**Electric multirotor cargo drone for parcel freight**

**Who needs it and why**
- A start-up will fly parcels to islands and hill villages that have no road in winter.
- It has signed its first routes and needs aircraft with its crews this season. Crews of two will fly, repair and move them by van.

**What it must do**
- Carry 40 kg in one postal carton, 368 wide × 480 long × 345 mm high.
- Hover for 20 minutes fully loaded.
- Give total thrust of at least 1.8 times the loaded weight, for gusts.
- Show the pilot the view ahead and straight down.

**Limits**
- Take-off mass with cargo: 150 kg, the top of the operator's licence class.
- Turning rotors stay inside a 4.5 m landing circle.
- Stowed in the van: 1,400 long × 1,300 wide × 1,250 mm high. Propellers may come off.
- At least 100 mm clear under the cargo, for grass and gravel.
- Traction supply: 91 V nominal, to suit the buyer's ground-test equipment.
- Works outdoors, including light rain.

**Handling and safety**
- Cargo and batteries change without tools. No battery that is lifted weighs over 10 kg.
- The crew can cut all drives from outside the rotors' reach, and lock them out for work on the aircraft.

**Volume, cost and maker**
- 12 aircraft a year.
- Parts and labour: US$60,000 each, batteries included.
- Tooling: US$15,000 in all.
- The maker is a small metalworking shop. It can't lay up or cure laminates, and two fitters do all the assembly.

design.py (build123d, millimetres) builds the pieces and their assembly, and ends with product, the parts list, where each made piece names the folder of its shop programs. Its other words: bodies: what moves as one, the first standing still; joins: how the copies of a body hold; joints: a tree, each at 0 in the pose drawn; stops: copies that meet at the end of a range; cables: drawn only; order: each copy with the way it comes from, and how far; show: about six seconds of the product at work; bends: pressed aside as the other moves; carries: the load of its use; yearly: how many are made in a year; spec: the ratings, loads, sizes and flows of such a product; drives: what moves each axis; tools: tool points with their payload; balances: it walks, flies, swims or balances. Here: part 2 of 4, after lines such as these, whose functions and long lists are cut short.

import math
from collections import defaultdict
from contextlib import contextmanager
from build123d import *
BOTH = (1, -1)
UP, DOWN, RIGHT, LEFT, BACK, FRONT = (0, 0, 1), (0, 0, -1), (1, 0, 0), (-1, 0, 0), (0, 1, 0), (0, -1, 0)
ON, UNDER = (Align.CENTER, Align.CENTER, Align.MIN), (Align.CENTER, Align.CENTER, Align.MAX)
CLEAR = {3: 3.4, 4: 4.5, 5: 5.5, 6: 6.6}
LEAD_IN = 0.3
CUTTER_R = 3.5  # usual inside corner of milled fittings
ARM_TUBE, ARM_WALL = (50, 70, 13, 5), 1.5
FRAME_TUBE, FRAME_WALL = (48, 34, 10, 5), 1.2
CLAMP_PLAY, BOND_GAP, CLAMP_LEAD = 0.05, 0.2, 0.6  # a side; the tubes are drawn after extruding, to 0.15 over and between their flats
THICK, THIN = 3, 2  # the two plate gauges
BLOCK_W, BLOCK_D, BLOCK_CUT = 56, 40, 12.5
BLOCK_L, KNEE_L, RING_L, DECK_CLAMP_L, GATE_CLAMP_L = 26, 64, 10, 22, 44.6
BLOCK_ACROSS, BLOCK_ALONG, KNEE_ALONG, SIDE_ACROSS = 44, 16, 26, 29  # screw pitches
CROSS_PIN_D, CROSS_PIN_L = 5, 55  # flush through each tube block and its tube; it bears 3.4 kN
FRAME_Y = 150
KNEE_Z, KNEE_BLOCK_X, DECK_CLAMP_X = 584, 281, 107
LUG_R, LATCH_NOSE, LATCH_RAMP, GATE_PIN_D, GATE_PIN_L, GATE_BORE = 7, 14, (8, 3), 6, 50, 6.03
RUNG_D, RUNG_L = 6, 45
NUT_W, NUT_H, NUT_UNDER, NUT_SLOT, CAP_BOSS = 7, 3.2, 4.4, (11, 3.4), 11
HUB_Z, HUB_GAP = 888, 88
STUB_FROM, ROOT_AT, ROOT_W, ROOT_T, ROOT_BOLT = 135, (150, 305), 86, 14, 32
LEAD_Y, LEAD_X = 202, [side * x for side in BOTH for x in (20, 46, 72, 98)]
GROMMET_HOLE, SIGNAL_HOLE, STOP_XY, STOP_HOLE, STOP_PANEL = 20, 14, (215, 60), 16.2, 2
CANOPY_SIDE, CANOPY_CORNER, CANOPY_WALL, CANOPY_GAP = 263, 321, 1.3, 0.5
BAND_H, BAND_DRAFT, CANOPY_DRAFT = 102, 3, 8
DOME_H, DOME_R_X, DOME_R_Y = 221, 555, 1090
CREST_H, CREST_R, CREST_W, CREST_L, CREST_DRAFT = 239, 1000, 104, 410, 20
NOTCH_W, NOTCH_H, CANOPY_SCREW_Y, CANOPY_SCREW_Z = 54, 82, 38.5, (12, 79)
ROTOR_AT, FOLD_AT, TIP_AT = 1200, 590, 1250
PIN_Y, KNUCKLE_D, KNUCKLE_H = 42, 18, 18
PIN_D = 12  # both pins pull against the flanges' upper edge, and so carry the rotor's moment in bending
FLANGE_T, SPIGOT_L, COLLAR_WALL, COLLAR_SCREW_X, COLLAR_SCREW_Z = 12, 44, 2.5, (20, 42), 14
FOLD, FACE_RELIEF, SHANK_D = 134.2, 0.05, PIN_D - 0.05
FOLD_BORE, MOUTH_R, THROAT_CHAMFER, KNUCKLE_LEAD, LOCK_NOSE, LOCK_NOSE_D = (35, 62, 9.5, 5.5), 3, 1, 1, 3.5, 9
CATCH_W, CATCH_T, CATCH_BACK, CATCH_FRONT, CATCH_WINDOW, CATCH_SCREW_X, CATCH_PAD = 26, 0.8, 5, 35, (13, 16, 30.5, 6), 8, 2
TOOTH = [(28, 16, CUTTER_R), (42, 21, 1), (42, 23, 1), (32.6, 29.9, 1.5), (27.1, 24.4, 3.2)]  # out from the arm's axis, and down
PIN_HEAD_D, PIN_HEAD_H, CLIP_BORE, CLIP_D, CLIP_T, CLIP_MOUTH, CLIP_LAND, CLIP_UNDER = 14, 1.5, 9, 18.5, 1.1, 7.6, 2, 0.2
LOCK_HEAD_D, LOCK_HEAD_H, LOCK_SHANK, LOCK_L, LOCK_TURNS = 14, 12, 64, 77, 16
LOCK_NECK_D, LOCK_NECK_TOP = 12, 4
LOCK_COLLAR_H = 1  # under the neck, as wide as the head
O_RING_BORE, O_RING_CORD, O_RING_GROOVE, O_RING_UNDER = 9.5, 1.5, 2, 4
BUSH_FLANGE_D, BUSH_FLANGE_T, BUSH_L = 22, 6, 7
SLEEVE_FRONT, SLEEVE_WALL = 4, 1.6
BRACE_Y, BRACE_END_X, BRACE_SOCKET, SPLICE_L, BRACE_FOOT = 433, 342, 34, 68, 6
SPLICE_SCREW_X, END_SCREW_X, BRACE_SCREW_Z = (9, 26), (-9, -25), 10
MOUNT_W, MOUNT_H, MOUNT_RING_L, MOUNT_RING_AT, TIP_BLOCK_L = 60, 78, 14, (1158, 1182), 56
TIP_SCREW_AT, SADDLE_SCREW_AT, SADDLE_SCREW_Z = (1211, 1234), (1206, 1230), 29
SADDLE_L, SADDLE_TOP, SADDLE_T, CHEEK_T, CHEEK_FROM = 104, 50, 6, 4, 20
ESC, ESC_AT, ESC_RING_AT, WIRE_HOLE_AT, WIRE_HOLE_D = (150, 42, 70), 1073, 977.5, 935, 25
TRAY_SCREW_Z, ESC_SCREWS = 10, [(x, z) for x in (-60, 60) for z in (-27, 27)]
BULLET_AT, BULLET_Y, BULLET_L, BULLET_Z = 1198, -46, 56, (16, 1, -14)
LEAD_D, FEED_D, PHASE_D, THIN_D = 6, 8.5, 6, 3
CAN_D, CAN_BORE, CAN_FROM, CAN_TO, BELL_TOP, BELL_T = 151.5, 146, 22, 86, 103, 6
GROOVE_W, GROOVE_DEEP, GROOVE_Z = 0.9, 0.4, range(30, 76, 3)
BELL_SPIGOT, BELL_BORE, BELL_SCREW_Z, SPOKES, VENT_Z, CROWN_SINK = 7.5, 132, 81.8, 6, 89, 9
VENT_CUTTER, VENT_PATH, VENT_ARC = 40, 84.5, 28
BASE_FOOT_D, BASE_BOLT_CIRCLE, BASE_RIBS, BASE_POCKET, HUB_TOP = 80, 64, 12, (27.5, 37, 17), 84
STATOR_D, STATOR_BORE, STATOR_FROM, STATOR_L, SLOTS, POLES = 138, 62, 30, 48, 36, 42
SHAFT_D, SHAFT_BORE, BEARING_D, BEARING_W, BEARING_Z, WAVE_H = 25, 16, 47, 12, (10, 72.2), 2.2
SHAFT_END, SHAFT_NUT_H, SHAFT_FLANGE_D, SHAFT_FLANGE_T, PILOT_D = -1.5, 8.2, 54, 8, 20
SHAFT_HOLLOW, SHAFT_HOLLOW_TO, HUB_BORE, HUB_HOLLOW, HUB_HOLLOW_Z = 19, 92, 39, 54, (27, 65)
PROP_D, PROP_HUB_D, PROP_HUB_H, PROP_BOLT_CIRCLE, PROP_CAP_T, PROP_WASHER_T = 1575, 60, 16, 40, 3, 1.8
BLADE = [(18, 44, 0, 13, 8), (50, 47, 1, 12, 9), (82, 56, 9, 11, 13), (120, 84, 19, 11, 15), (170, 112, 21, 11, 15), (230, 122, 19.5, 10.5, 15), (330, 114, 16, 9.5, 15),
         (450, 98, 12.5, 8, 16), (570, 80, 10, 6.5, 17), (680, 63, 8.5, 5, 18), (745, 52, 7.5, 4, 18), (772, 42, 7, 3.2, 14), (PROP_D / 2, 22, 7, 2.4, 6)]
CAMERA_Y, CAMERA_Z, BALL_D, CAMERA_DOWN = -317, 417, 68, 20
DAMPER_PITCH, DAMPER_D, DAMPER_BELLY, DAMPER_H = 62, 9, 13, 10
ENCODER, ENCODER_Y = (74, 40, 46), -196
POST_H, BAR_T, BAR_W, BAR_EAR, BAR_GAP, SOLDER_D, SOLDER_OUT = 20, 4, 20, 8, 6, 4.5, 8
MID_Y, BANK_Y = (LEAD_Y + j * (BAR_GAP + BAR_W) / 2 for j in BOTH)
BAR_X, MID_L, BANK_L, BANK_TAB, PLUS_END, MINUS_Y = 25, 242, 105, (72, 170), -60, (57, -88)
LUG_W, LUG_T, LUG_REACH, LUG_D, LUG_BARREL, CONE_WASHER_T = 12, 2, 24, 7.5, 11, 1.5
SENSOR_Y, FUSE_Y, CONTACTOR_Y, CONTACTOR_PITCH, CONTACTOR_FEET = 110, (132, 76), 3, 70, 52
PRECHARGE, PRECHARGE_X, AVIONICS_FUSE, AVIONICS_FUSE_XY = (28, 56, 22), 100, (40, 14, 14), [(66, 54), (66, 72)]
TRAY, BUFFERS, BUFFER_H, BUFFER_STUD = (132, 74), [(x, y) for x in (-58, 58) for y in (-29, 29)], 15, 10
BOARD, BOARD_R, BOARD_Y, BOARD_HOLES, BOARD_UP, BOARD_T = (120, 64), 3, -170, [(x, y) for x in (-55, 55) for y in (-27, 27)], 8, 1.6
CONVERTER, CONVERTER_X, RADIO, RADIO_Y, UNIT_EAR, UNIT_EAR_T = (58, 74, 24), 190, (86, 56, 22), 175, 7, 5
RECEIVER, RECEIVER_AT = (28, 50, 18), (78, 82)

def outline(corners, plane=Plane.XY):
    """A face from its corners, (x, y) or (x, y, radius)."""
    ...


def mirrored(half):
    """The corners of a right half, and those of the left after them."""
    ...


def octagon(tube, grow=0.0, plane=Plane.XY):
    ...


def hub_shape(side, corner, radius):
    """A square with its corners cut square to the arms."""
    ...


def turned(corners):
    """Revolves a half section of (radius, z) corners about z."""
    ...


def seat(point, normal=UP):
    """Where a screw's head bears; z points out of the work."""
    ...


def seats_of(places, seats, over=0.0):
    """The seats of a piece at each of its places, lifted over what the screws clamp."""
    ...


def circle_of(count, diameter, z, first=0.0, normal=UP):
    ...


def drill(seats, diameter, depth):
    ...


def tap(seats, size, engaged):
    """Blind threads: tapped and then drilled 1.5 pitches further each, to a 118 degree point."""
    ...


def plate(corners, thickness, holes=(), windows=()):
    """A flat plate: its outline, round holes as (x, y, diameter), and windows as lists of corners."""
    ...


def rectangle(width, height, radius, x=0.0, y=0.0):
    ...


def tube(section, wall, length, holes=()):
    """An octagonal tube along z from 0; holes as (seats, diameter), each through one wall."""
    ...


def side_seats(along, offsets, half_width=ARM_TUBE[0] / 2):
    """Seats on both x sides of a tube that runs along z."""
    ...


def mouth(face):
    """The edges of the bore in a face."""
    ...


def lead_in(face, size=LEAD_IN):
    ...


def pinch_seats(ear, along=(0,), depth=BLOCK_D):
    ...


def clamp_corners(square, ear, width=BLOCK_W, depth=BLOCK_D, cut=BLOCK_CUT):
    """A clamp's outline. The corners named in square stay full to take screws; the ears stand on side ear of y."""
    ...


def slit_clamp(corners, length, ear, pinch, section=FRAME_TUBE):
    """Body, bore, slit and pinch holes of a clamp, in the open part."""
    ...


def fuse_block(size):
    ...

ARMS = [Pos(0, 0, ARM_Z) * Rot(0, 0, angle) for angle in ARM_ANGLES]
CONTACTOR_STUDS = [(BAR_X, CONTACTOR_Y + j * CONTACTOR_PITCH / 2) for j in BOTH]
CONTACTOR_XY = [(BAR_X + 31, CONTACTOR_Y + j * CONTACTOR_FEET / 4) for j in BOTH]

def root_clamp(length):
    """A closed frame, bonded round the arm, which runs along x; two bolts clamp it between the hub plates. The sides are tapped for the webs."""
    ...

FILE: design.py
# The inside of the canopy's corner, seen from an outer root clamp; its z points outward
CORNER_FACE = Pos(CANOPY_CORNER - CANOPY_WALL - ROOT_AT[1], 0, -HUB_GAP / 2) * Rot(0, 90 - BAND_DRAFT, 0)
CORNER_SEATS = [CORNER_FACE * Pos(-z, j * CANOPY_SCREW_Y, 0) for j in BOTH for z in CANOPY_SCREW_Z]
HALF_TURN = Rot(180, 0, 0)


def make_corner_clamp():
    """An outer root clamp, whose sloping face carries the canopy."""
    with BuildPart() as clamp:
        root_clamp(2 * ROOT_T)
        split(bisect_by=Plane(CORNER_FACE), keep=Keep.BOTTOM)
        tap(CORNER_SEATS, 3, 6 - CANOPY_WALL)
    return clamp.part


def canopy_body(inset):
    """The canopy as a solid, inset from its outer skin: drafted walls under a dome with a cross-shaped crest."""
    slope = lambda angle: math.tan(math.radians(angle))
    top, crest_foot = CREST_H + 10, 197
    with BuildPart() as roof:
        with BuildSketch(Plane.XZ):
            with Locations((0, DOME_H - DOME_R_X)):
                Circle(DOME_R_X - inset)
            with Locations((0, 100)):
                Rectangle(640, 400, mode=Mode.INTERSECT)
        axis = Axis((0, 0, DOME_H - DOME_R_Y), RIGHT)
        vault = revolve(axis=axis, revolution_arc=50, mode=Mode.PRIVATE)
        add(vault.rotate(axis, -25))
        with BuildPart(mode=Mode.PRIVATE) as crest:
            rows = []
            for z in (110, top):
                less = (z - crest_foot) * slope(CREST_DRAFT) + inset / math.cos(math.radians(CREST_DRAFT))
                x, y = CREST_L / 2 - less, CREST_W / 2 - less
                rows.append(outline(mirrored([(y, -340), (y, -y, 60 + less), (x, -y, 40 - less), (x, y, 40 - less), (y, y, 60 + less), (y, 340)]), Plane.XY.offset(z)))
            loft(rows, ruled=True)
            with Locations((0, 0, CREST_H - CREST_R)):
                Sphere(CREST_R - inset, rotation=(0, 90, 0), mode=Mode.INTERSECT)
            fillet([e for e in crest.faces().filter_by(GeomType.SPHERE)[0].edges() if abs(e.center().Y) < 339], 9 - inset)
        add(crest.part)
        rows = [(0, 0), (BAND_H, BAND_H * slope(BAND_DRAFT)), (top, BAND_H * slope(BAND_DRAFT) + (top - BAND_H) * slope(CANOPY_DRAFT))]
        walls = [octagon(hub_shape(CANOPY_SIDE - less, CANOPY_CORNER - less, 12), -inset, Plane.XY.offset(z)) for z, less in rows]
        foot = [e for e in roof.edges(Select.NEW) if abs(e.center().Y) < 339]
        fillet(foot, 4 + inset)
        loft(walls, ruled=True, mode=Mode.INTERSECT)
        steep = [f for f in roof.faces() if abs(f.bounding_box().min.Z - BAND_H) < 0.1]
        edges = [e for f in steep for e in f.edges() if e.bounding_box().min.Z > BAND_H + 1]
        fillet(edges, 6 - inset)
    return roof.part


CANOPY_SEATS = seats_of([arm * Pos(ROOT_AT[1], 0, 0) for arm in ARMS], CORNER_SEATS, CANOPY_WALL)
CANOPY_PLACE = Pos(0, 0, HUB_Z + THICK)


def make_canopy():
    with BuildPart() as canopy:
        add(canopy_body(0))
        add(canopy_body(CANOPY_WALL), mode=Mode.SUBTRACT)
        split(bisect_by=Plane.XY.offset(CANOPY_GAP))
        with PolarLocations(CANOPY_CORNER, 4, 45):
            Box(30, NOTCH_W, NOTCH_H, align=ON, mode=Mode.SUBTRACT)
        drill(seats_of([CANOPY_PLACE.inverse()], CANOPY_SEATS, 1), CLEAR[3], CANOPY_WALL + 2)
    return canopy.part


# ---------------------------------------------------------------- power distribution and avionics

def busbar(corners, bolts, leads=()):
    """Bolt holes, and holes that the battery leads are soldered into."""
    return plate(corners, BAR_T, [(*p, CLEAR[6]) for p in bolts] + [(*p, SOLDER_D) for p in leads])


def make_series_bar():
    return busbar(rectangle(MID_L + 2 * BAR_EAR, BAR_W, 4), [(i * MID_L / 2, 0) for i in BOTH], [(x, LEAD_Y + SOLDER_OUT - MID_Y) for x in LEAD_X])


def bank_bar(posts):
    """An L: one limb takes a bank's leads and has a tab for its insulator, the other runs forward over the posts."""
    half, reach, end, x, y = BAR_W / 2, BANK_L - BAR_X, min(posts) - BANK_Y - BAR_EAR, BANK_TAB[0] - BAR_X, BANK_TAB[1] - BANK_Y
    tab = [(x + BAR_EAR, -half, 3), (x + BAR_EAR, y - BAR_EAR, 4), (x - BAR_EAR, y - BAR_EAR, 4), (x - BAR_EAR, -half, 3)]
    corners = [(-half, half, 4), (reach, half, 4), (reach, -half, 4), *tab, (half, -half, 4), (half, end, 4), (-half, end, 4)]
    return busbar(corners, [(x, y)] + [(0, post - BANK_Y) for post in posts], [(at - BAR_X, LEAD_Y - SOLDER_OUT - BANK_Y) for at in LEAD_X if at > 0])


def make_minus_bar():
    return bank_bar(MINUS_Y)


def make_battery_bar():
    return bank_bar(FUSE_Y[:1])


def straight_bar(length):
    return busbar(rectangle(BAR_W, length + 2 * BAR_EAR, 4, 0, length / 2), [(0, 0), (0, length)])


def make_link_bar():
    return straight_bar(FUSE_Y[1] - CONTACTOR_STUDS[0][1])


def make_plus_bar():
    return straight_bar(CONTACTOR_STUDS[1][1] - PLUS_END)


def make_feed_lug():
    """A ring terminal; its wire leaves along +x."""
    barrel, neck = Plane((LUG_REACH - LUG_BARREL, 0, LUG_D / 2), x_dir=BACK, z_dir=RIGHT), LUG_W / 2 + 1.5
    with BuildPart() as lug:
        extrude(outline([(neck, j * LUG_W / 2) for j in BOTH] + [(-LUG_W / 2, -j * LUG_W / 2, LUG_W / 2 - 0.1) for j in BOTH]), LUG_T)
        loft([outline(rectangle(LUG_W, LUG_T, 0.4, 0, LUG_T / 2), Plane.YZ.offset(neck)), outline(rectangle(LUG_D, LUG_D, LUG_D / 2 - 0.1), barrel)])
        with Locations(barrel):
            Cylinder(LUG_D / 2, LUG_BARREL, align=ON)
            Cylinder(LUG_D / 2 - 1, LUG_BARREL, align=ON, mode=Mode.SUBTRACT)
        drill([seat((0, 0, LUG_T))], 6.4, LUG_T)
    return lug.part


def make_insulator():
    with BuildPart() as insulator:
        with BuildSketch():
            RegularPolygon(8, 6, major_radius=False)
        extrude(amount=POST_H)
        drill([seat((0, 0, POST_H)), seat((0, 0, 0), DOWN)], 6, 9)
    return insulator.part


def make_fuse():
    pitch = FUSE_Y[0] - FUSE_Y[1]
    with BuildPart() as fuse:
        extrude(outline(rectangle(18, pitch + 16, 3)), 2)
        drill([seat((0, j * pitch / 2, 2)) for j in BOTH], CLEAR[6], 2)
        with Locations((0, 0, 5)):
            Cylinder(11, pitch - 20, rotation=(90, 0, 0))
    return fuse.part


def make_contactor():
    with BuildPart() as contactor:
        extrude(outline(rectangle(24, CONTACTOR_PITCH + 16, 4)), POST_H)
        extrude(outline(rectangle(48, 50, 8)), 52)
        extrude(outline(rectangle(20, 40, 4, 28)), 8)
        drill([seat((0, j * CONTACTOR_PITCH / 2, POST_H)) for j in BOTH], 6, 10)
        drill([seat((x - BAR_X, y - CONTACTOR_Y, 0), DOWN) for x, y in CONTACTOR_XY], 4, 8)
    return contactor.part


def make_current_sensor():
    with BuildPart() as sensor:
        extrude(outline(rectangle(38, 14, 2)), 36)
        with Locations((0, 0, POST_H + BAR_T / 2)):
            Box(BAR_W + 1, 14, BAR_T + 1, mode=Mode.SUBTRACT)
    return sensor.part


def finned_unit(size, ears):
    """A sealed box with cooling ribs, and two ears for M3 screws."""
    with BuildPart() as unit:
        extrude(outline(rectangle(size[0], size[1], 3)), size[2])
        with Locations((0, 0, size[2])), GridLocations(7, 0, int(size[0] / 7) - 1, 1):
            Box(3.5, size[1], 6, align=UNDER, mode=Mode.SUBTRACT)
        with BuildSketch():
            SlotCenterPoint((0, 0), ears, 12)
        extrude(amount=UNIT_EAR_T)
        drill([seat((k * ears[0], k * ears[1], UNIT_EAR_T)) for k in BOTH], CLEAR[3], UNIT_EAR_T)
    return unit.part


def make_precharge_unit():
    return finned_unit(PRECHARGE, (0, PRECHARGE[1] / 2 + UNIT_EAR))


def make_avionics_fuse():
    return fuse_block(AVIONICS_FUSE)


def make_converter():
    return finned_unit(CONVERTER, (0, CONVERTER[1] / 2 + UNIT_EAR))


def make_radio():
    with BuildPart() as radio:
        add(finned_unit(RADIO, (RADIO[0] / 2 + UNIT_EAR, 0)))
        with Locations(*[(i * (RADIO[0] / 2 - 4.5), RADIO[1] / 2 - 6, RADIO[2] - 6) for i in BOTH]):
            Cylinder(4, 70, align=ON)  # stub aerials on SMA sockets
    return radio.part


def make_stop_receiver():
    with BuildPart() as receiver:
        add(finned_unit(RECEIVER, (0, RECEIVER[1] / 2 + UNIT_EAR)))
        with Locations((0, RECEIVER[1] / 2 - 8, RECEIVER[2] - 6)):
            Cylinder(4, 60, align=ON)  # stub aerial
    return receiver.part


def make_controller_tray():
    return plate(rectangle(*TRAY, 6), THICK, [(*p, CLEAR[4]) for p in BUFFERS], [rectangle(50, 24, 6)])


def make_flight_controller():
    with BuildPart() as controller:
        extrude(outline(rectangle(94, 44, 5)), 16)
        extrude(outline(rectangle(38, 38, 3), Plane.XY.offset(16)), 22)
        chamfer(controller.faces().sort_by(Axis.Z)[-1].edges(), 2)
        with Locations((0, 0, 16)), GridLocations(66, 13, 2, 3):
            Box(14, 5, 4, align=UNDER, mode=Mode.SUBTRACT)  # keyed sockets
    return controller.part


def make_buffer():
    """A waisted column of silicone gel between two studded plates; four of them carry the tray at 14 Hz, under the rotors' 25 to 87."""
    with BuildPart() as buffer:
        turned([(0, -BUFFER_STUD), (2, -BUFFER_STUD), (2, 0), (7.5, 0), (7.5, 1.5), (4.5, 3.5, 2), (4.5, BUFFER_H - 3.5, 2), (7.5, BUFFER_H - 1.5), (7.5, BUFFER_H),
                (2, BUFFER_H), (2, BUFFER_H + BUFFER_STUD), (0, BUFFER_H + BUFFER_STUD)])
    return buffer.part


def make_interlock_board():
    return plate(rectangle(*BOARD, BOARD_R), BOARD_T, [(*p, 3.2) for p in BOARD_HOLES])


def make_board_standoff():
    with BuildPart() as standoff:
        with BuildSketch():
            RegularPolygon(2.75, 6, major_radius=False, rotation=30)
            Circle(1.5, mode=Mode.SUBTRACT)
        extrude(amount=BOARD_UP)
    return standoff.part


def grommet(hole, bore, flange, panel):
    """The panel's outer face lies on z = 0."""
    with BuildPart() as ring:
        turned([(bore / 2, 2, 0.4), (flange / 2, 2, 0.8), (flange / 2, 0, 0.8), (hole / 2, 0), (hole / 2, -panel), (flange / 2, -panel, 0.8), (flange / 2, -panel - 2, 0.8), (bore / 2, -panel - 2, 0.4)])
    return ring.part


def make_hub_grommet():
    return grommet(GROMMET_HOLE, 15, 25, THICK)


def make_signal_grommet():
    return grommet(SIGNAL_HOLE, 10, 19, THICK)


def make_arm_grommet():
    return grommet(WIRE_HOLE_D, 19, 31, ARM_WALL)


def make_stop_body():
    with BuildPart() as body:
        turned([(0, 0), (6.7, 0), (6.7, 5), (10, 5, 1.2), (10, 0), (8, 0), (8, -9.5), (0, -9.5)])
    return body.part


def make_stop_head():
    with BuildPart() as head:
        turned([(0, 4.2), (6.55, 4.2), (6.55, 13), (15, 13, 1.5), (15, 27, 7), (0, 27)])
    return head.part


def make_stop_nut():
    with BuildPart() as nut:
        with BuildSketch(Plane.XY.offset(-STOP_PANEL)):
            Circle(10)
            Circle(8, mode=Mode.SUBTRACT)
            with PolarLocations(10, 12):
                Circle(1, mode=Mode.SUBTRACT)
        extrude(amount=-4)
    return nut.part


def make_stop_contacts():
    with BuildPart() as contacts:
        extrude(outline(rectangle(20, 20, 2), Plane.XY.offset(-9.5)), -6)
        with Locations((0, 0, -15.5)):
            Box(17.3, 17.8, 12.5, align=UNDER)
        with Locations((0, 0, -28)), GridLocations(8.8, 13.3, 2, 2):
            Box(2.8, 0.5, 6, align=UNDER)
    return contacts.part


def sensor_foot():
    """A foot for two M4 screws in a tube ring."""
    with BuildPart() as foot:
        with BuildSketch():
            SlotOverall(SIDE_ACROSS + 11, 12)
            with GridLocations(SIDE_ACROSS, 0, 2, 1):
                Circle(CLEAR[4] / 2, mode=Mode.SUBTRACT)
        extrude(amount=THIN)
    return foot.part


def make_satellite_antenna():
    with BuildPart() as antenna:
        add(sensor_foot())
        turned([(0, 0), (6, 0), (6, 20), (3, 24), (3, 52), (4.5, 53), (4.5, 63), (3, 64), (3, 128), (7, 132), (9, 140), (27, 149, 2), (27, 158, 4), (16, 163, 10), (0, 163)])
    return antenna.part


def make_range_finder():
    with BuildPart() as finder:
        add(sensor_foot())
        extrude(outline(rectangle(19, 36, 5)), 18)
        drill([seat((0, j * 8, 18)) for j in BOTH], 11, 2)
    return finder.part


# ---------------------------------------------------------------- gimbal camera; its parts have their origin at the ball's centre

GIMBAL_PLATE_Z = KNEE_Z - BLOCK_W / 2 - THICK
DAMPER_XY = [(i * DAMPER_PITCH / 2, j * DAMPER_PITCH / 2) for i in BOTH for j in BOTH]
GIMBAL_TOP = GIMBAL_PLATE_Z - RUNG_L - THIN - DAMPER_H - CAMERA_Z
ENCODER_SEATS = [seat((i * 28, 0, 0), DOWN) for i in BOTH]


def make_gimbal_plate():
    """Its origin lies over the camera."""
    beam = -FRAME_Y - CAMERA_Y
    holes = [(*p, CLEAR[3]) for p in DAMPER_XY] + [(i * DECK_CLAMP_X, beam + j * SIDE_ACROSS / 2, CLEAR[4]) for i in BOTH for j in BOTH]
    holes += [(s.position.X, ENCODER_Y - CAMERA_Y, CLEAR[3]) for s in ENCODER_SEATS] + [(0, 0, 30)]
    edge = mirrored([(38, -38, 5), (38, 45, 20), (DECK_CLAMP_X + 11, beam - 22, 5), (DECK_CLAMP_X + 11, beam + 22, 5)])
    return plate(edge, THICK, holes, [rectangle(150, 26, 8, 0, beam), rectangle(46, 58, 8, 0, 58)])


def make_damper_plate():
    return plate(rectangle(74, 74, 6), THIN, [(*p, CLEAR[3]) for p in DAMPER_XY], [rectangle(53, 53, 8)])


def make_damper():
    """A ball of silicone gel; four of them carry the gimbal at 14 Hz."""
    with BuildPart() as damper:
        Cylinder(DAMPER_D / 2, DAMPER_H, align=UNDER)
        turned([(0, -1), (DAMPER_BELLY / 2, -1, 3.8), (DAMPER_BELLY / 2, 1 - DAMPER_H, 3.8), (0, 1 - DAMPER_H)])
        Cylinder(1.5, 8, align=ON)
        drill([seat((0, 0, -DAMPER_H), DOWN)], 3, 5)
    return damper.part


def make_video_encoder():
    with BuildPart() as encoder:
        extrude(outline(rectangle(*ENCODER[:2], 3)), ENCODER[2] - 2)
        drill(ENCODER_SEATS, 3, 7)
    return encoder.part


def make_encoder_lid():
    return plate(rectangle(*ENCODER[:2], 3), 2)


def make_gimbal_base():
    with BuildPart() as base:
        extrude(outline(rectangle(74, 74, 6), Plane.XY.offset(GIMBAL_TOP)), -THIN)
        drill([seat((*p, GIMBAL_TOP)) for p in DAMPER_XY], CLEAR[3], THIN)
        extrude(outline(rectangle(47, 47, 6), Plane.XY.offset(GIMBAL_TOP)), 35)
        fillet(base.faces().sort_by(Axis.Z)[-1].edges(), 3)
        turned([(0, GIMBAL_TOP - THIN), (18, GIMBAL_TOP - THIN), (18, 62), (0, 62)])
    return base.part


def make_gimbal_yoke():
    """The pan motor's bell, the arm behind the ball, and the roll motor's stator."""
    with BuildPart() as yoke:
        turned([(0, 61.7), (17, 61.7), (16, 53, 4), (0, 53)])
        extrude(outline([(-6, 54), (-6, 47, 3), (38, 47, 10), (49, 22, 10), (49, 0), (57, 0), (57, 26, 14), (43, 54, 14)], Plane.YZ), 6.5, both=True)
        with Locations(seat((0, 45, 0), BACK)):
            Cylinder(15, 13, align=ON)
    return yoke.part


def make_gimbal_fork():
    with BuildPart() as fork:
        extrude(outline(mirrored([(44, 0), (44, 26, 10), (24, 43, 10)])[::-1] + mirrored([(37, 0), (37, 22, 8), (21, 37, 8)])), 7, both=True)
        with Locations(seat((0, 38, 0), BACK)):
            Cylinder(15, 6.7, align=ON)
        with Locations(*[seat((i * 30.3, 0, 0), (i, 0, 0)) for i in BOTH]):
            Cone(17, 14, 5, align=ON)
            Cylinder(14, 14.5, align=ON)
    return fork.part


LENS_SEAT = seat((0, -BALL_D / 2, 0), FRONT)


def make_camera_ball():
    with BuildPart() as ball:
        Sphere(BALL_D / 2, rotation=(0, 90, 0))
        Box(60, BALL_D, BALL_D, mode=Mode.INTERSECT)
        with Locations(LENS_SEAT):
            Cylinder(15, 10, align=UNDER)
        drill([LENS_SEAT], 24, 3)
    return ball.part


def make_camera_window():
    with BuildPart() as window:
        Cylinder(12, 2, align=UNDER)
    return window.part


# ---------------------------------------------------------------- arm fold; x = 0 is the split, the hinge pin stands on +y, the lock pin on -y

ARM_SIDE = ARM_TUBE[0] / 2
COLLAR_SEATS = [seat((x, j * (ARM_SIDE + COLLAR_WALL), k * COLLAR_SCREW_Z), (0, j, 0)) for x in COLLAR_SCREW_X for j in BOTH for k in BOTH]
KNUCKLE_TOP = 2 * KNUCKLE_H
STUB_L, OUTER_L = FOLD_AT - FLANGE_T - STUB_FROM, TIP_AT - FOLD_AT - FLANGE_T


def hinge_half(face, relief=0.0):
    """Flange, knuckles and hollow spigot; face is the flange's outline, seen along the arm. Both mouths are eased for the feeds' conduit."""
    radius, blend = KNUCKLE_D / 2, 5.2
    with BuildSketch() as plan:
        with Locations((relief, 0)):
            Rectangle(FLANGE_T - relief, 2 * PIN_Y, align=(Align.MIN, Align.CENTER))
        with Locations((0, PIN_Y), (0, -PIN_Y)):
            Circle(radius)
        add([outline([(0, j * (PIN_Y - 2)), (0, j * (PIN_Y + radius)), (FLANGE_T, j * (PIN_Y + radius), radius), (FLANGE_T, j * (PIN_Y - 2))]) for j in BOTH])
        fillet([v for v in plan.vertices() if abs(v.X - relief) < 0.01 and abs(abs(v.Y) - PIN_Y + radius) < 0.01], blend)
    extrude(plan.sketch, 40, both=True)
    extrude(outline(face, Plane.YZ), FLANGE_T, both=True, mode=Mode.INTERSECT)
    extrude(octagon(ARM_TUBE, -ARM_WALL - BOND_GAP, Plane.YZ.offset(FLANGE_T)), SPIGOT_L)
    chamfer(faces().sort_by(Axis.X)[-1].edges(), LEAD_IN)
    extrude(octagon(FOLD_BORE, plane=Plane.YZ), FLANGE_T + SPIGOT_L, mode=Mode.SUBTRACT)
    ends = faces().filter_by(Axis.X).sort_by(Axis.X)
    fillet(mouth(next(face for face in ends if face.inner_wires())), MOUTH_R)
    lead_in(faces().sort_by(Axis.X)[-1], THROAT_CHAMFER)
    drill(COLLAR_SEATS, 4, 11)


def make_outer_hinge():
    """Its face stands a little behind the pins, so that the lock pin always enters."""
    side, reach, high, top = ARM_SIDE + 0.3, PIN_Y + KNUCKLE_D / 2, KNUCKLE_H - 0.1, ARM_TUBE[1] / 2 + COLLAR_WALL
    upper = [(reach, high), (side, high, 3.2), (side, 25.5, 3), (13, top, 6)]
    with BuildPart() as hinge:
        hinge_half(mirrored([(c[0], -c[1], *c[2:]) for c in upper[::-1]] + upper), FACE_RELIEF)
        with Locations(*[(0, j * PIN_Y, high) for j in BOTH]):
            CounterSinkHole((PIN_D + 0.03) / 2, (PIN_D + 0.03) / 2 + KNUCKLE_LEAD, 2 * high, 90)
    return hinge.part


def make_inner_hinge():
    side, reach = ARM_SIDE + 0.3, PIN_Y + KNUCKLE_D / 2
    with BuildPart() as hinge:
        hinge_half(mirrored([(reach, -KNUCKLE_TOP), (reach, -KNUCKLE_H), (side, -KNUCKLE_H, 3.2), (side, KNUCKLE_H, 3.2), (reach, KNUCKLE_H), (reach, KNUCKLE_TOP)]))
        with Locations(*[(0, j * PIN_Y, KNUCKLE_TOP) for j in BOTH]):
            CounterSinkHole(PIN_D / 2, PIN_D / 2 + LEAD_IN, 2 * KNUCKLE_TOP, 90)
    return hinge.part


def make_arm_collar():
    with BuildPart() as collar:
        extrude(octagon(ARM_TUBE, COLLAR_WALL, Plane.YZ.offset(FLANGE_T)), SPIGOT_L)
        extrude(octagon(ARM_TUBE, BOND_GAP, Plane.YZ.offset(FLANGE_T)), SPIGOT_L, mode=Mode.SUBTRACT)
        lead_in(collar.faces().sort_by(Axis.X)[-1])
        drill(COLLAR_SEATS, CLEAR[4], COLLAR_WALL)
    return collar.part


CLIP_Z, CLIP_GROOVE = -2 * KNUCKLE_TOP - CLIP_UNDER, CLIP_T + 0.05


def make_hinge_pin():
    """The head seats on z = 0; the groove under the lowest knuckle takes a DIN 6799 clip."""
    head, shank, under = PIN_HEAD_D / 2, SHANK_D / 2, CLIP_Z - CLIP_GROOVE
    with BuildPart() as pin:
        turned([(0, PIN_HEAD_H), (head - 0.5, PIN_HEAD_H), (head, PIN_HEAD_H - 0.5), (head, 0), (shank, 0), (shank, CLIP_Z), (CLIP_BORE / 2, CLIP_Z), (CLIP_BORE / 2, under),
                (shank, under), (shank, under - CLIP_LAND + 0.5), (shank - 0.5, under - CLIP_LAND), (0, under - CLIP_LAND)])
    return pin.part


def make_lock_pin():
    """The head's collar seats on z = 0; the tip is threaded M5. An O-ring under the head drags in the knuckle, so that the pin can't shake out.
    It turns and draws by the fingers while the other hand bears the arm's tip, 80 N; its tapered nose finds each knuckle."""
    head, shank, top, bottom = LOCK_HEAD_D / 2, SHANK_D / 2, *(k * O_RING_GROOVE / 2 - O_RING_UNDER for k in BOTH)
    neck, crown = LOCK_NECK_D / 2, LOCK_NECK_TOP + LOCK_HEAD_H
    with BuildPart() as pin:
        turned([(0, crown), (head - 1, crown), (head, crown - 1), (head, LOCK_NECK_TOP + head - neck), (neck, LOCK_NECK_TOP), (neck, LOCK_COLLAR_H), (head, LOCK_COLLAR_H), (head, 0), (shank, 0),
                (shank, top), (O_RING_BORE / 2, top), (O_RING_BORE / 2, bottom), (shank, bottom), (shank, LOCK_NOSE - LOCK_SHANK), (LOCK_NOSE_D / 2, -LOCK_SHANK),
                (2.5, -LOCK_SHANK), (1.9, -LOCK_SHANK), (1.9, -LOCK_SHANK - 2), (2.5, -LOCK_SHANK - 2), (2.5, 0.6 - LOCK_L), (1.9, -LOCK_L), (0, -LOCK_L)])
    return pin.part


def make_lock_bush():
    """Pressed into the lowest knuckle from below, and tapped M5."""
    body = PIN_D / 2 + 0.016
    with BuildPart() as bush:
        turned([(2.5, BUSH_L), (body - LEAD_IN, BUSH_L), (body, BUSH_L - LEAD_IN), (body, 0), (BUSH_FLANGE_D / 2, 0), (BUSH_FLANGE_D / 2, 0.5 - BUSH_FLANGE_T),
                (BUSH_FLANGE_D / 2 - 0.5, -BUSH_FLANGE_T), (2.5, -BUSH_FLANGE_T)])
    return bush.part


SPIGOT_HOLES = side_seats([x - FLANGE_T for x in COLLAR_SCREW_X], (COLLAR_SCREW_Z, -COLLAR_SCREW_Z))


def make_arm_stub():
    return tube(ARM_TUBE, ARM_WALL, STUB_L, [(SPIGOT_HOLES, CLEAR[4])])


def make_outer_arm():
    start = FOLD_AT + FLANGE_T
    tip = side_seats([at - start for at in TIP_SCREW_AT], (COLLAR_SCREW_Z, -COLLAR_SCREW_Z))
    return tube(ARM_TUBE, ARM_WALL, OUTER_L, [(SPIGOT_HOLES + tip, CLEAR[4]), ([seat((-ARM_SIDE, 0, WIRE_HOLE_AT - start), LEFT)], WIRE_HOLE_D)])


# ---------------------------------------------------------------- braces; the tube runs along z, and its outer face is -y

BRACE_L = BRACE_END_X - 0.5


def brace_seats(along, over=0.0):
    return [seat((i * BRACE_SCREW_Z, -FRAME_TUBE[1] / 2 - over, z), FRONT) for z in along for i in BOTH]


SPLICE_SEATS = brace_seats([k * z for z in SPLICE_SCREW_X for k in BOTH], SLEEVE_FRONT)
BRACE_END_SEATS = brace_seats(END_SCREW_X, SLEEVE_FRONT)
SPLICE_SOLE = FRAME_TUBE[0] / 2 + SLEEVE_WALL + CATCH_PAD
CATCH_SEATS = [seat((SPLICE_SOLE, 0, k * CATCH_SCREW_X), RIGHT) for k in BOTH]


def brace_sleeve(z, pad=0.0):
    """The outline of a sleeve, whose outer wall is thick enough for threads; pad thickens its wall on +x."""
    width, depth, cut, radius = FRAME_TUBE
    return octagon((width + 2 * SLEEVE_WALL + pad, depth + SLEEVE_WALL + SLEEVE_FRONT, cut + 0.8, radius), plane=Plane(origin=(pad / 2, (SLEEVE_WALL - SLEEVE_FRONT) / 2, z)))

def make_brace_tube():
    return tube(FRAME_TUBE, FRAME_WALL, BRACE_L, [(brace_seats([z - 0.5 for z in SPLICE_SCREW_X] + [BRACE_L + z for z in END_SCREW_X]), 3.2)])


def make_brace_splice():
    with BuildPart() as splice:
        extrude(brace_sleeve(0, CATCH_PAD), SPLICE_L / 2, both=True)
        extrude(octagon(FRAME_TUBE, BOND_GAP), SPLICE_L / 2, both=True, mode=Mode.SUBTRACT)
        for end in (0, -1):
            lead_in(splice.faces().sort_by(Axis.Z)[end])
        drill(SPLICE_SEATS, 3, SLEEVE_FRONT)
        drill(CATCH_SEATS, 3, SLEEVE_WALL + CATCH_PAD)
    return splice.part


def make_arm_catch():
    # A flat spring under a splice; the folded arm's tooth rides over it and enters its window, whose edge then presses the arm onto its stop.
    # The arm sags on its one pin, which deepens the catch; it comes out again with about 55 N at the motor
    width, near, far, root_r = CATCH_WINDOW
    edge = rectangle(CATCH_W, CATCH_BACK + CATCH_FRONT, 3, 0, (CATCH_BACK - CATCH_FRONT) / 2)
    return plate(edge, CATCH_T, [(i * CATCH_SCREW_X, 0, CLEAR[3]) for i in BOTH], [mirrored([(width / 2, -far, 1), (width / 2, -near, root_r)])])


def beside_arm(at, out):
    """A point at a distance along the arm and out from its axis, as the brace end's y and z."""
    return BRACE_Y - (at + out) / math.sqrt(2), (at - out) / math.sqrt(2) - BRACE_END_X


BRACE_FOOT_SEATS = [seat((k * COLLAR_SCREW_Z, *beside_arm(FOLD_AT - COLLAR_SCREW_X[0], ARM_SIDE + COLLAR_WALL + BRACE_FOOT)), (0, -1, -1)) for k in BOTH]


def make_brace_end():
    """A socket for the tube, whose end bears on z = 0, and a foot at 45 degrees that lies on the inner collar."""
    sole, screw = ARM_SIDE + COLLAR_WALL, FOLD_AT - COLLAR_SCREW_X[0]
    neck, toe, heel = screw - 8, screw + 7, screw - 14
    foot = [(*beside_arm(neck, sole + BRACE_FOOT), 3.2), (*beside_arm(toe, sole + BRACE_FOOT), 1), (*beside_arm(toe, sole), 1), (*beside_arm(heel, sole), 1)]
    with BuildPart() as end:
        extrude(brace_sleeve(2), -BRACE_SOCKET - 2)
        extrude(octagon(FRAME_TUBE, BOND_GAP), -BRACE_SOCKET, mode=Mode.SUBTRACT)
        lead_in(end.faces().sort_by(Axis.Z)[0])
        extrude(outline([(-16, 1), (-16, 2), (-13, 2, 3.2), *foot, (9.5, 2, 3.2), (14, 2), (14, 1)], Plane.YZ), 19, both=True)
        drill(BRACE_FOOT_SEATS, CLEAR[4], BRACE_FOOT)
        drill(BRACE_END_SEATS, 3, SLEEVE_FRONT)
    return end.part


# ---------------------------------------------------------------- motor mount and controller tray

# Arm rings are drawn like the frame's clamps: x is down, the arm runs along z, the ears stand on +y
ARM_RING_TUBE = (ARM_TUBE[1], ARM_TUBE[0], *ARM_TUBE[2:])
RING_ON_ARM = Location(Plane((0, 0, 0), x_dir=DOWN, z_dir=RIGHT))
ESC_RING_W = 56
MOUNT_PINCH, ESC_PINCH = pinch_seats(1, depth=MOUNT_W), pinch_seats(1, depth=ESC_RING_W)
MOUNT_RING_SEATS = [seat((-SADDLE_SCREW_Z, j * MOUNT_W / 2, 0), (0, j, 0)) for j in BOTH]
TRAY_SEATS = [seat((i * TRAY_SCREW_Z, -MOUNT_W / 2, 0), FRONT) for i in BOTH]


def make_mount_ring():
    with BuildPart() as ring:
        slit_clamp(clamp_corners({(-1, 1), (-1, -1)}, 1, MOUNT_H, MOUNT_W, 9), MOUNT_RING_L, 1, MOUNT_PINCH, ARM_RING_TUBE)
        tap(MOUNT_RING_SEATS, 4, 6)
        drill(TRAY_SEATS, 3, 6)
    return ring.part


def make_controller_ring():
    """Its ears stop the folded arm on a splice. It sits turned over, so that the tooth is under them and bears on the catch."""
    with BuildPart() as ring:
        corners = clamp_corners(set(), 1, ARM_TUBE[1] + 6, ESC_RING_W, 14.5)
        pad = (MOUNT_W - ESC_RING_W) / 2  # the tray's side stands out as far as the mount
        corners = [(c[0] - math.copysign(pad, c[0]), c[1] - pad, c[2]) if c[1] == -ESC_RING_W / 2 else c for c in corners]
        corners[-4:-3] = [(-down, out, radius) for out, down, radius in TOOTH]
        slit_clamp(corners, RING_L, 1, ESC_PINCH, ARM_RING_TUBE)
        drill(TRAY_SEATS, 3, 6)
    return ring.part


TIP_SEATS = side_seats([at - TIP_AT for at in TIP_SCREW_AT], (COLLAR_SCREW_Z, -COLLAR_SCREW_Z), MOUNT_W / 2)
TIP_SADDLE_SEATS = side_seats([at - TIP_AT for at in SADDLE_SCREW_AT], (SADDLE_SCREW_Z,), MOUNT_W / 2)


def make_tip_block():
    """Caps the arm, whose end bears on z = 0."""
    x, y = MOUNT_W / 2, MOUNT_H / 2
    with BuildPart() as block:
        extrude(outline(mirrored([(x - 9, -y, 5), (x, 9 - y, 5), (x, y, 2)]), Plane.XY.offset(2)), -TIP_BLOCK_L)
        extrude(octagon(ARM_TUBE, BOND_GAP), 2 - TIP_BLOCK_L, mode=Mode.SUBTRACT)
        lead_in(block.faces().sort_by(Axis.Z)[0])
        with BuildSketch():
            SlotOverall(58, 36, rotation=90)
        extrude(amount=2, mode=Mode.SUBTRACT)
        drill(TIP_SEATS, 4, 6)
        tap(TIP_SADDLE_SEATS, 4, 6)
    return block.part


SADDLE_SEATS = [seat((at - ROTOR_AT, j * (MOUNT_W / 2 + CHEEK_T), SADDLE_SCREW_Z), (0, j, 0)) for at in MOUNT_RING_AT + SADDLE_SCREW_AT for j in BOTH]
SADDLE_TOP_SEAT = seat((SADDLE_SCREW_AT[1] - ROTOR_AT, -MOUNT_W / 2 - CHEEK_T, SADDLE_TOP - SADDLE_T / 2 - 0.5), FRONT)
BASE_SEATS = circle_of(4, BASE_BOLT_CIRCLE, 0, 45, DOWN)


def make_motor_saddle():
    with BuildPart() as saddle:
        extrude(outline(rectangle(SADDLE_L, MOUNT_W + 2 * CHEEK_T, 2), Plane.XY.offset(SADDLE_TOP)), CHEEK_FROM - SADDLE_TOP)
        with Locations((0, 0, SADDLE_TOP - SADDLE_T)):
            Box(SADDLE_L, MOUNT_W + 0.1, SADDLE_TOP, align=UNDER, mode=Mode.SUBTRACT)
        with BuildSketch(Plane.XY.offset(SADDLE_TOP)):
            Circle(21)
            with Locations((39, 0), (-39, 0)):
                SlotOverall(40, 14, rotation=90)
        extrude(amount=-SADDLE_T, mode=Mode.SUBTRACT)
        drill(seats_of([Pos(0, 0, SADDLE_TOP)], BASE_SEATS, SADDLE_T), CLEAR[6], SADDLE_T)
        drill(SADDLE_SEATS, CLEAR[4], CHEEK_T)
        tap([SADDLE_TOP_SEAT], 3, 4)
    return saddle.part


def make_controller_plate():
    """Carries the speed controller, whose middle is its origin, from ring to ring."""
    first, last, x, z = ESC_RING_AT - ESC_AT, MOUNT_RING_AT[0] - ESC_AT, ESC[0] / 2 - 6, ESC[2] / 2 - 1
    upper = [(last + 7, 16, 3), (x + 4, 16, 3), (x, z, 3), (-x, z, 3), (-x - 10, 16, 3), (first - 6, 16, 3)]
    holes = [(at, j * TRAY_SCREW_Z, CLEAR[3]) for at in (first, last) for j in BOTH] + [(*p, CLEAR[3]) for p in ESC_SCREWS]
    return plate(upper + [(c[0], -c[1], c[2]) for c in upper[::-1]], THIN, holes, [rectangle(100, 44, 8)])


def make_speed_controller():
    """Its back lies on z = 0; the battery leads enter at -x, the phases leave at +x."""
    length, deep, high = ESC
    with BuildPart() as esc:
        extrude(outline(rectangle(length, high, 3)), deep)
        with Locations((17, 0, deep)):
            with GridLocations(0, 6.4, 1, 10):
                Box(98, 3.2, 7, align=UNDER, mode=Mode.SUBTRACT)
            with GridLocations(16, 0, 7, 1):
                Box(4, high, 7, align=UNDER, mode=Mode.SUBTRACT)
        drill([seat((*p, 0), DOWN) for p in ESC_SCREWS], 3, 8)
    return esc.part


def make_bullet_connector():
    with BuildPart() as bullet:
        Cylinder(6, BULLET_L)
        fillet(bullet.edges().filter_by(GeomType.CIRCLE), 2)
        Cylinder(PHASE_D / 2, BULLET_L, mode=Mode.SUBTRACT)
    return bullet.part


# ---------------------------------------------------------------- motor and propeller; z = 0 is the motor's foot

BELL_CEILING = BELL_TOP - BELL_T
BELL_SEATS = circle_of(SPOKES, CAN_D, BELL_SCREW_Z, 30, RIGHT)
PROP_SEATS = circle_of(6, PROP_BOLT_CIRCLE, 0)
CROWN_SEATS = circle_of(3, PROP_BOLT_CIRCLE, BELL_TOP, 30)  # these screws keep the bell on its shaft while the propeller is off
WAVE_Z = BEARING_Z[1] - WAVE_H


def sector(inner, outer, angle, web, radius):
    """A window between two radii and two ribs, whose middles are angle apart."""
    half = math.radians(angle / 2)
    apex = web / 2 / math.sin(half)
    with BuildSketch() as window:
        Circle(outer)
        Circle(inner, mode=Mode.SUBTRACT)
        Polygon((apex, 0), (apex + 200, -200 * math.tan(half)), (apex + 200, 200 * math.tan(half)), align=None, mode=Mode.INTERSECT)
        fillet([v for v in window.vertices() if abs(v.Y) > 0.01], radius)
    return window.sketch


def make_motor_base():
    seat_r, foot, rim, stator = BEARING_D / 2, BASE_FOOT_D / 2, CAN_D / 2 - 1, STATOR_BORE / 2 - 0.025
    shoulder, bore = BEARING_Z[0] + BEARING_W, HUB_BORE / 2
    hollow = [(bore, HUB_HOLLOW_Z[1]), (HUB_HOLLOW / 2, HUB_HOLLOW_Z[1]), (HUB_HOLLOW / 2, HUB_HOLLOW_Z[0]), (bore, HUB_HOLLOW_Z[0])]
    with BuildPart() as base:
        turned([(seat_r + 0.5, 0), (foot, 0), (foot, 6), (57, 6), (rim, 18), (rim, CAN_FROM - 1), (34, CAN_FROM - 1), (34, STATOR_FROM), (stator, STATOR_FROM),
                (stator, HUB_TOP - 1), (stator - 1, HUB_TOP), (seat_r + 0.5, HUB_TOP), (seat_r + 0.01, HUB_TOP - 0.5), (seat_r + 0.01, WAVE_Z), (bore, WAVE_Z),
                *hollow, (bore, shoulder), (seat_r - 0.01, shoulder), (seat_r - 0.01, 0.5)])
        with BuildSketch():
            with PolarLocations(0, BASE_RIBS):
                add(sector(41, 71.5, 360 / BASE_RIBS, 3, CUTTER_R))
        extrude(amount=CAN_FROM, mode=Mode.SUBTRACT)
        with BuildSketch():
            with PolarLocations(0, len(BASE_SEATS)):
                add(sector(*BASE_POCKET[:2], 360 / len(BASE_SEATS), 14, CUTTER_R))
        extrude(amount=BASE_POCKET[2], mode=Mode.SUBTRACT)
        tap(BASE_SEATS, 6, 10)
    return base.part


def make_stator_stack():
    with BuildPart() as stack:
        with BuildSketch():
            Circle(STATOR_D / 2)
            Circle(STATOR_BORE / 2, mode=Mode.SUBTRACT)
            with PolarLocations(0, SLOTS):
                Polygon((51, -1.9), (66.5, -3.1), (66.5, -1), (70, -1), (70, 1), (66.5, 1), (66.5, 3.1), (51, 1.9), align=None, mode=Mode.SUBTRACT)
            with PolarLocations(40, 12):
                Circle(6, mode=Mode.SUBTRACT)
        extrude(amount=STATOR_L)
    return stack.part


def make_stator_windings():
    with BuildPart() as windings:
        with BuildSketch():
            with PolarLocations(0, SLOTS):
                Polygon((51.5, -1.8), (64, -2.8), (64, 2.8), (51.5, 1.8), align=None)
        extrude(amount=STATOR_L)
        turned([(51, 0), (64.5, 0), (64.5, -6, 3), (51, -6, 3)])
        turned([(51, STATOR_L), (64.5, STATOR_L), (64.5, STATOR_L + 6, 3), (51, STATOR_L + 6, 3)])
    return windings.part


def make_magnets():
    inner = STATOR_D / 2 + 0.6
    with BuildPart() as magnets:
        with BuildSketch():
            Circle(CAN_BORE / 2 - 0.05)
            Circle(inner, mode=Mode.SUBTRACT)
            with PolarLocations(inner, POLES):
                Rectangle(5, 1.5, mode=Mode.SUBTRACT)
        extrude(amount=STATOR_L)
    return magnets.part


def make_flux_ring():
    outer, inner = CAN_D / 2, CAN_BORE / 2
    grooves = [c for z in GROOVE_Z for c in ((outer, z), (outer - GROOVE_DEEP, z), (outer - GROOVE_DEEP, z + GROOVE_W), (outer, z + GROOVE_W))]
    with BuildPart() as ring:
        turned([(inner, CAN_FROM), (outer - 1, CAN_FROM), (outer, CAN_FROM + 1), *grooves, (outer, CAN_TO), (inner + LEAD_IN, CAN_TO), (inner, CAN_TO - LEAD_IN)])
        with Locations(*BELL_SEATS):
            CounterSinkHole(CLEAR[3] / 2, 3.4, outer - inner + 0.5, 90)
    return ring.part


def make_bell():
    """The rotor's top: spokes with vents between them, which also open through the rim and fan the windings."""
    outer, spigot, low = CAN_D / 2, CAN_BORE / 2 - 0.06, CAN_TO - BELL_SPIGOT
    with BuildPart() as bell:
        turned([(BELL_BORE / 2, low), (spigot - 0.5, low), (spigot, low + 0.5), (spigot, CAN_TO), (outer, CAN_TO), (outer - 1.5, BELL_TOP - 3), (outer - 4.5, BELL_TOP),
                (PILOT_D / 2, BELL_TOP), (PILOT_D / 2, BELL_CEILING + 0.5), (PILOT_D / 2 + 0.5, BELL_CEILING), (BELL_BORE / 2, BELL_CEILING)])
        with BuildSketch(Plane.XY.offset(BELL_CEILING)):
            with PolarLocations(0, SPOKES):
                add(sector(34, 64, 360 / SPOKES, 11, 6))
        extrude(amount=BELL_T, mode=Mode.SUBTRACT)
        with BuildSketch(Plane.XY.offset(VENT_Z)):
            for k in range(SPOKES):
                SlotArc(CenterArc((0, 0), VENT_PATH, 360 * k / SPOKES - VENT_ARC / 2, VENT_ARC), VENT_CUTTER)
        extrude(amount=BELL_CEILING - VENT_Z, mode=Mode.SUBTRACT)
        drill(seats_of([Pos(0, 0, BELL_TOP)], PROP_SEATS), CLEAR[5], BELL_T)
        with Locations(*CROWN_SEATS):
            CounterSinkHole(CLEAR[4] / 2, CROWN_SINK / 2, BELL_T, 90)
        drill(BELL_SEATS, 3, outer - BELL_BORE / 2 + 0.5)
    return bell.part


def make_motor_shaft():
    """The upper bearing is pressed on; the lower one slides on, and the nut clamps both inner rings."""
    slide, press, flange, step = SHAFT_D / 2 - 0.005, SHAFT_D / 2 + 0.008, BELL_CEILING - SHAFT_FLANGE_T, BEARING_Z[1] + BEARING_W
    top, relief, core = BELL_TOP + PROP_HUB_H - 2, BEARING_Z[0] - 0.5, SHAFT_D / 2 - 1.1
    with BuildPart() as shaft:
        turned([(SHAFT_BORE / 2, SHAFT_HOLLOW_TO + 0.3 * (SHAFT_HOLLOW - SHAFT_BORE)), (SHAFT_HOLLOW / 2, SHAFT_HOLLOW_TO), (SHAFT_HOLLOW / 2, SHAFT_END),
                (slide - 1, SHAFT_END), (slide, SHAFT_END + 1), (slide, relief), (core, relief), (core, relief + 3), (slide, relief + 3),
                (slide, BEARING_Z[1] - 2), (press, BEARING_Z[1] - 1), (press, step), (15.5, step), (15.5, flange),
                (SHAFT_FLANGE_D / 2, flange), (SHAFT_FLANGE_D / 2, BELL_CEILING), (PILOT_D / 2 + 0.015, BELL_CEILING), (PILOT_D / 2 + 0.015, top - 0.5), (PILOT_D / 2 - 0.5, top), (SHAFT_BORE / 2, top)])
        drill(seats_of([Pos(0, 0, BELL_CEILING)], PROP_SEATS), 5, SHAFT_FLANGE_T)
        drill(seats_of([Pos(0, 0, -BELL_T)], CROWN_SEATS), 4, SHAFT_FLANGE_T)
    return shaft.part


def ring_of(bore, outside, height):
    with BuildPart() as ring:
        Cylinder(outside / 2, height, align=ON)
        Cylinder(bore / 2, height, align=ON, mode=Mode.SUBTRACT)
    return ring.part


SPACER_L = BEARING_Z[1] - BEARING_Z[0] - BEARING_W


def make_bearing_spacer():
    return ring_of(SHAFT_D + 0.2, 30, SPACER_L)


def make_bearing_inner():
    return ring_of(SHAFT_D, 32, BEARING_W)


def make_bearing_outer():
    with BuildPart() as ring:
        turned([(16.1, 0.3), (19.5, 0.3), (19.5, 0), (BEARING_D / 2, 0), (BEARING_D / 2, BEARING_W), (19.5, BEARING_W), (19.5, BEARING_W - 0.3), (16.1, BEARING_W - 0.3)])
    return ring.part


def make_wave_washer():
    sheet = 0.6
    wave = (WAVE_H - sheet) / 2
    rim = lambda r: Edge.make_spline([(r * math.cos(a), r * math.sin(a), wave + wave * math.cos(3 * a)) for a in map(math.radians, range(0, 360, 10))], periodic=True)
    with BuildPart() as washer:
        extrude(Face.make_surface_from_curves(rim(19.6), rim(23.3)), amount=sheet, dir=UP)
    return washer.part


def make_shaft_nut():
    with BuildPart() as nut:
        turned([(SHAFT_D / 2, 0), (19, 0), (19, SHAFT_NUT_H - 2), (16, SHAFT_NUT_H), (SHAFT_D / 2, SHAFT_NUT_H)])
        with PolarLocations(19, 4):
            Box(4, 5, SHAFT_NUT_H, align=ON, mode=Mode.SUBTRACT)
    return nut.part


def propeller(hand):
    """Two blades along x on one hub; hand 1 turns anticlockwise from above."""
    rows = []
    for radius, chord, angle, thickness, height in BLADE:
        root = max(0.0, 1 - (radius - BLADE[0][0]) / 100)  # the aerofoil grows out of an oval shank
        cos, sin, lead = math.cos(math.radians(angle)), math.sin(math.radians(angle)), min(0.5 * chord, 22 + 0.12 * chord)
        spot = lambda u, v: Vector(radius, hand * (lead - u * chord * cos - v * sin), height - u * chord * sin + v * cos)
        camber, half = (1 - root) * 0.06 * chord, thickness / 2
        skin = lambda j: [spot(0, 0), spot(0, j * 1.1 * half), spot(0.3 + 0.2 * root, camber + j * 1.5 * half),
                          spot(0.7 + 0.25 * root, 0.7 * camber + j * (0.6 + 0.4 * root) * half), spot(1, j * 0.4)]
        rows.append(Wire([Edge.make_bezier(*skin(1)), Edge.make_line(skin(1)[-1], skin(-1)[-1]), Edge.make_bezier(*skin(-1)[::-1])]))
    with BuildPart() as prop:
        Cylinder(PROP_HUB_D / 2, PROP_HUB_H, align=ON)
        with PolarLocations(0, 2):
            add(Solid.make_loft(rows))
        drill([seat((0, 0, PROP_HUB_H))], PILOT_D + 0.1, PROP_HUB_H)
        drill(seats_of([Pos(0, 0, PROP_HUB_H)], PROP_SEATS), CLEAR[5], PROP_HUB_H)
    return prop.part


def make_anticlockwise_propeller():
    return propeller(1)


def make_clockwise_propeller():
    return propeller(-1)


def make_propeller_cap():
    with BuildPart() as cap:
        with BuildSketch():
            Circle(PROP_HUB_D / 2 - 2)
            Circle(SHAFT_BORE / 2, mode=Mode.SUBTRACT)
        extrude(amount=PROP_CAP_T)
        drill(seats_of([Pos(0, 0, PROP_CAP_T)], PROP_SEATS), CLEAR[5], PROP_CAP_T)
    return cap.part


# ---------------------------------------------------------------- standard fasteners

def screw(size, length, head, key, socket):
    """head: the corners of the head's half section."""
    tip = 0.12 * size
    with BuildPart() as part:
        turned([(0, -length), (size / 2 - tip, -length), (size / 2, tip - length), *head])
        with BuildSketch(Plane.XY.offset(head[-1][1])):
            RegularPolygon(key / 2, 6, major_radius=False)
        extrude(amount=-socket, mode=Mode.SUBTRACT)
    return part.part


def make_button_screw(size, length):
    across, high, key = {3: (5.7, 1.65, 2), 4: (7.6, 2.2, 2.5), 5: (9.5, 2.75, 3), 6: (10.5, 3.3, 4)}[size]
    return screw(size, length, [(size / 2, 0), (across / 2, 0), (across / 2, 0.2 * high), (0.41 * across, 0.68 * high), (0.25 * across, high), (0, high)], key, 0.6 * high)


def make_cap_screw(size, length):
    across, key = {3: (5.5, 2.5), 4: (7, 3), 5: (8.5, 4), 6: (10, 5)}[size]
    return screw(size, length, [(size / 2, 0), (across / 2, 0), (across / 2, 0.9 * size), (across / 2 - 0.1 * size, size), (0, size)], key, 0.55 * size)


def make_bell_screw():
    return screw(3, 8, [(1.5, -1.86), (3.36, 0), (0, 0)], 2, 1.3)


def make_crown_screw():
    return screw(4, 12, [(2, -2.48), (4.48, 0), (0, 0)], 2.5, 1.7)


GATE_THREAD, GATE_SHIM_T = 9.5, GATE_PIN_L - RUNG_L - 2 * THIN


def make_gate_pin():
    """A shoulder screw to ISO 7379; its head bears on z = 0."""
    shoulder, end = GATE_PIN_D / 2 - 0.01, -GATE_PIN_L
    return screw(5, GATE_PIN_L + GATE_THREAD, [(2.5, end), (shoulder, end), (shoulder, 0), (5, 0), (5, 4), (4.5, 4.5), (0, 4.5)], 3, 2.4)


def make_gate_shim():
    return ring_of(GATE_PIN_D + 0.1, 12, GATE_SHIM_T)


def make_cross_pin():
    """A slotted spring pin as fitted; it runs down from z = 0."""
    with BuildPart() as pin:
        Cylinder(CROSS_PIN_D / 2, CROSS_PIN_L, align=UNDER)
        chamfer(pin.edges().filter_by(GeomType.CIRCLE), 0.5)
        Cylinder(CROSS_PIN_D / 2 - 1, CROSS_PIN_L, align=UNDER, mode=Mode.SUBTRACT)
        with Locations((0, -CROSS_PIN_D / 2, 0)):
            Box(0.6, CROSS_PIN_D, CROSS_PIN_L, align=UNDER, mode=Mode.SUBTRACT)
    return pin.part


def make_cone_washer():
    """Drawn flat, as its screw presses it."""
    return ring_of(6.4, 14, CONE_WASHER_T)


def make_propeller_washer():
    return ring_of(5.4, 9, PROP_WASHER_T)


def make_slider_nut():
    with BuildPart() as nut:
        Box(NUT_W, NUT_W, NUT_H, align=UNDER)
        drill([Location()], 4, NUT_H)
    return nut.part


def make_lock_nut(size):
    flats, hexagon, high = {4: (7, 3.2, 5), 5: (8, 3.2, 5), 6: (10, 5.2, 7)}[size]
    with BuildPart() as part:
        with BuildSketch():
            RegularPolygon(flats / 2, 6, major_radius=False)
        extrude(amount=hexagon)
        Cylinder(0.46 * flats, high, align=ON)
        Cylinder(size / 2, high, align=ON, mode=Mode.SUBTRACT)
    return part.part


def make_hinge_clip():
    """Open toward +x."""
    jaw, flare = CLIP_MOUTH / 2, 0.5
    with BuildPart() as clip:
        with BuildSketch():
            Circle(CLIP_D / 2)
            Circle(CLIP_BORE / 2, mode=Mode.SUBTRACT)
            Polygon((0, -jaw), (CLIP_D / 2, -jaw - flare), (CLIP_D / 2, jaw + flare), (0, jaw), align=None, mode=Mode.SUBTRACT)
        extrude(amount=CLIP_T)
    return clip.part


def make_lock_o_ring():
    with BuildPart() as ring:
        Torus((O_RING_BORE + O_RING_CORD) / 2, O_RING_CORD / 2)
    return ring.part


def make_cable_tie():
    """Closed round a pair of battery leads along z; its head lies on z = 0."""
    bundle, strap, width, head = LEAD_D + 0.5, 1.2, 3.6, (6.4, 4.6, 6.2)
    with BuildPart() as tie:
        with Locations((0, 0, head[2] / 2)):
            Cylinder(bundle + strap, width)
            with Locations((0, bundle + head[1] / 2)):
                Box(*head)
        Cylinder(bundle, head[2], align=ON, mode=Mode.SUBTRACT)
    return tie.part


def thumb_screw(size, length, high, rim):
    r, tip, head = size / 2, 0.1 * size, 2 * size
    with BuildPart() as thumb:
        collar = [(size, 0), (size, high - rim)] if high > rim else []
        turned([(0, -length), (r - tip, -length), (r, tip - length), (r, 0), *collar, (head - tip, high - rim), (head, high - rim + tip), (head, high - tip), (head - tip, high), (0, high)])
    return thumb.part


def make_thumb_screw():
    return thumb_screw(4, 12, 9.5, 3.5)


def make_latch_screw():
    return thumb_screw(6, 12, 5, 5)

# ---------------------------------------------------------------- where each copy sits, and the order in which they go together
# Screws without a lock nut go in with medium threadlocker, in acetal with a grade for plastics; those on the busbars and propellers have locking washers instead.
# Pinch screws take 0.6 N m in blocks and 0.25 in rings. A clamp without a pin stays slack until its plate's screws have placed it; the order lists each pinch screw once
# "glue" is epoxy at the tubes, rails, magnets and stators, and retaining compound at the bearings; under packs, monitors, fuses, foam, covers, current sensor and flight controller it is adhesive tape
# The order lists pieces only: leads are soldered to the loose bars on a hot plate and take their plugs once through the grommets; feeds are drawn through each arm once it hangs;
# and bars, lugs and their screws are brushed with insulating varnish before the upper hub plate goes on

PLACES, BODIES, JOINS, ORDER = defaultdict(list), defaultdict(list), [], []
JOINTS, STOPS, DRIVES, BENDS = [], [], [], []
benches, groups = [ORDER], []


def heading(place, direction=UP):
    """A direction of a placed piece, in the product's frame."""
    return [round(c, 5) for c in (place * Pos(direction)).position - place.position]


def point(place, x=0.0, y=0.0, z=0.0):
    return [round(c, 3) for c in (place * Pos(x, y, z)).position]


def new_copy(piece, place, body="frame"):
    PLACES[piece].append(place)
    BODIES[body].append(f"{piece}-{len(PLACES[piece])}")
    return BODIES[body][-1]


def step(copies, way=None, travel=0):
    benches[-1].append({"put": list(copies), **({"from": list(way), "travel": round(travel)} if way else {})})


def put(piece, place, way=None, travel=0, join=None, body="frame"):
    """One copy in a step of its own; join is (copy, kind)."""
    name = new_copy(piece, place, body)
    step([name], way, travel)
    if join:
        JOINS.append([name, *join])
    return name


def spring_in(copies):
    # Grommets are squeezed and O-rings stretched on their way in, and spring back where they sit
    benches[-1].append({"put": copies, "in_place": "opened"})


def put_all(piece, places, travel, body="frame"):
    """Copies that each come in along their own z."""
    by_way = defaultdict(list)
    for place in places:
        by_way[tuple(heading(place))].append(new_copy(piece, place, body))
    for way, names in by_way.items():
        step(names, way, travel)
    return [name for names in by_way.values() for name in names]


def button_screws(size, length, seats, body="frame"):
    return put_all(f"Button screw M{size}x{length}", seats, length + 2, body)
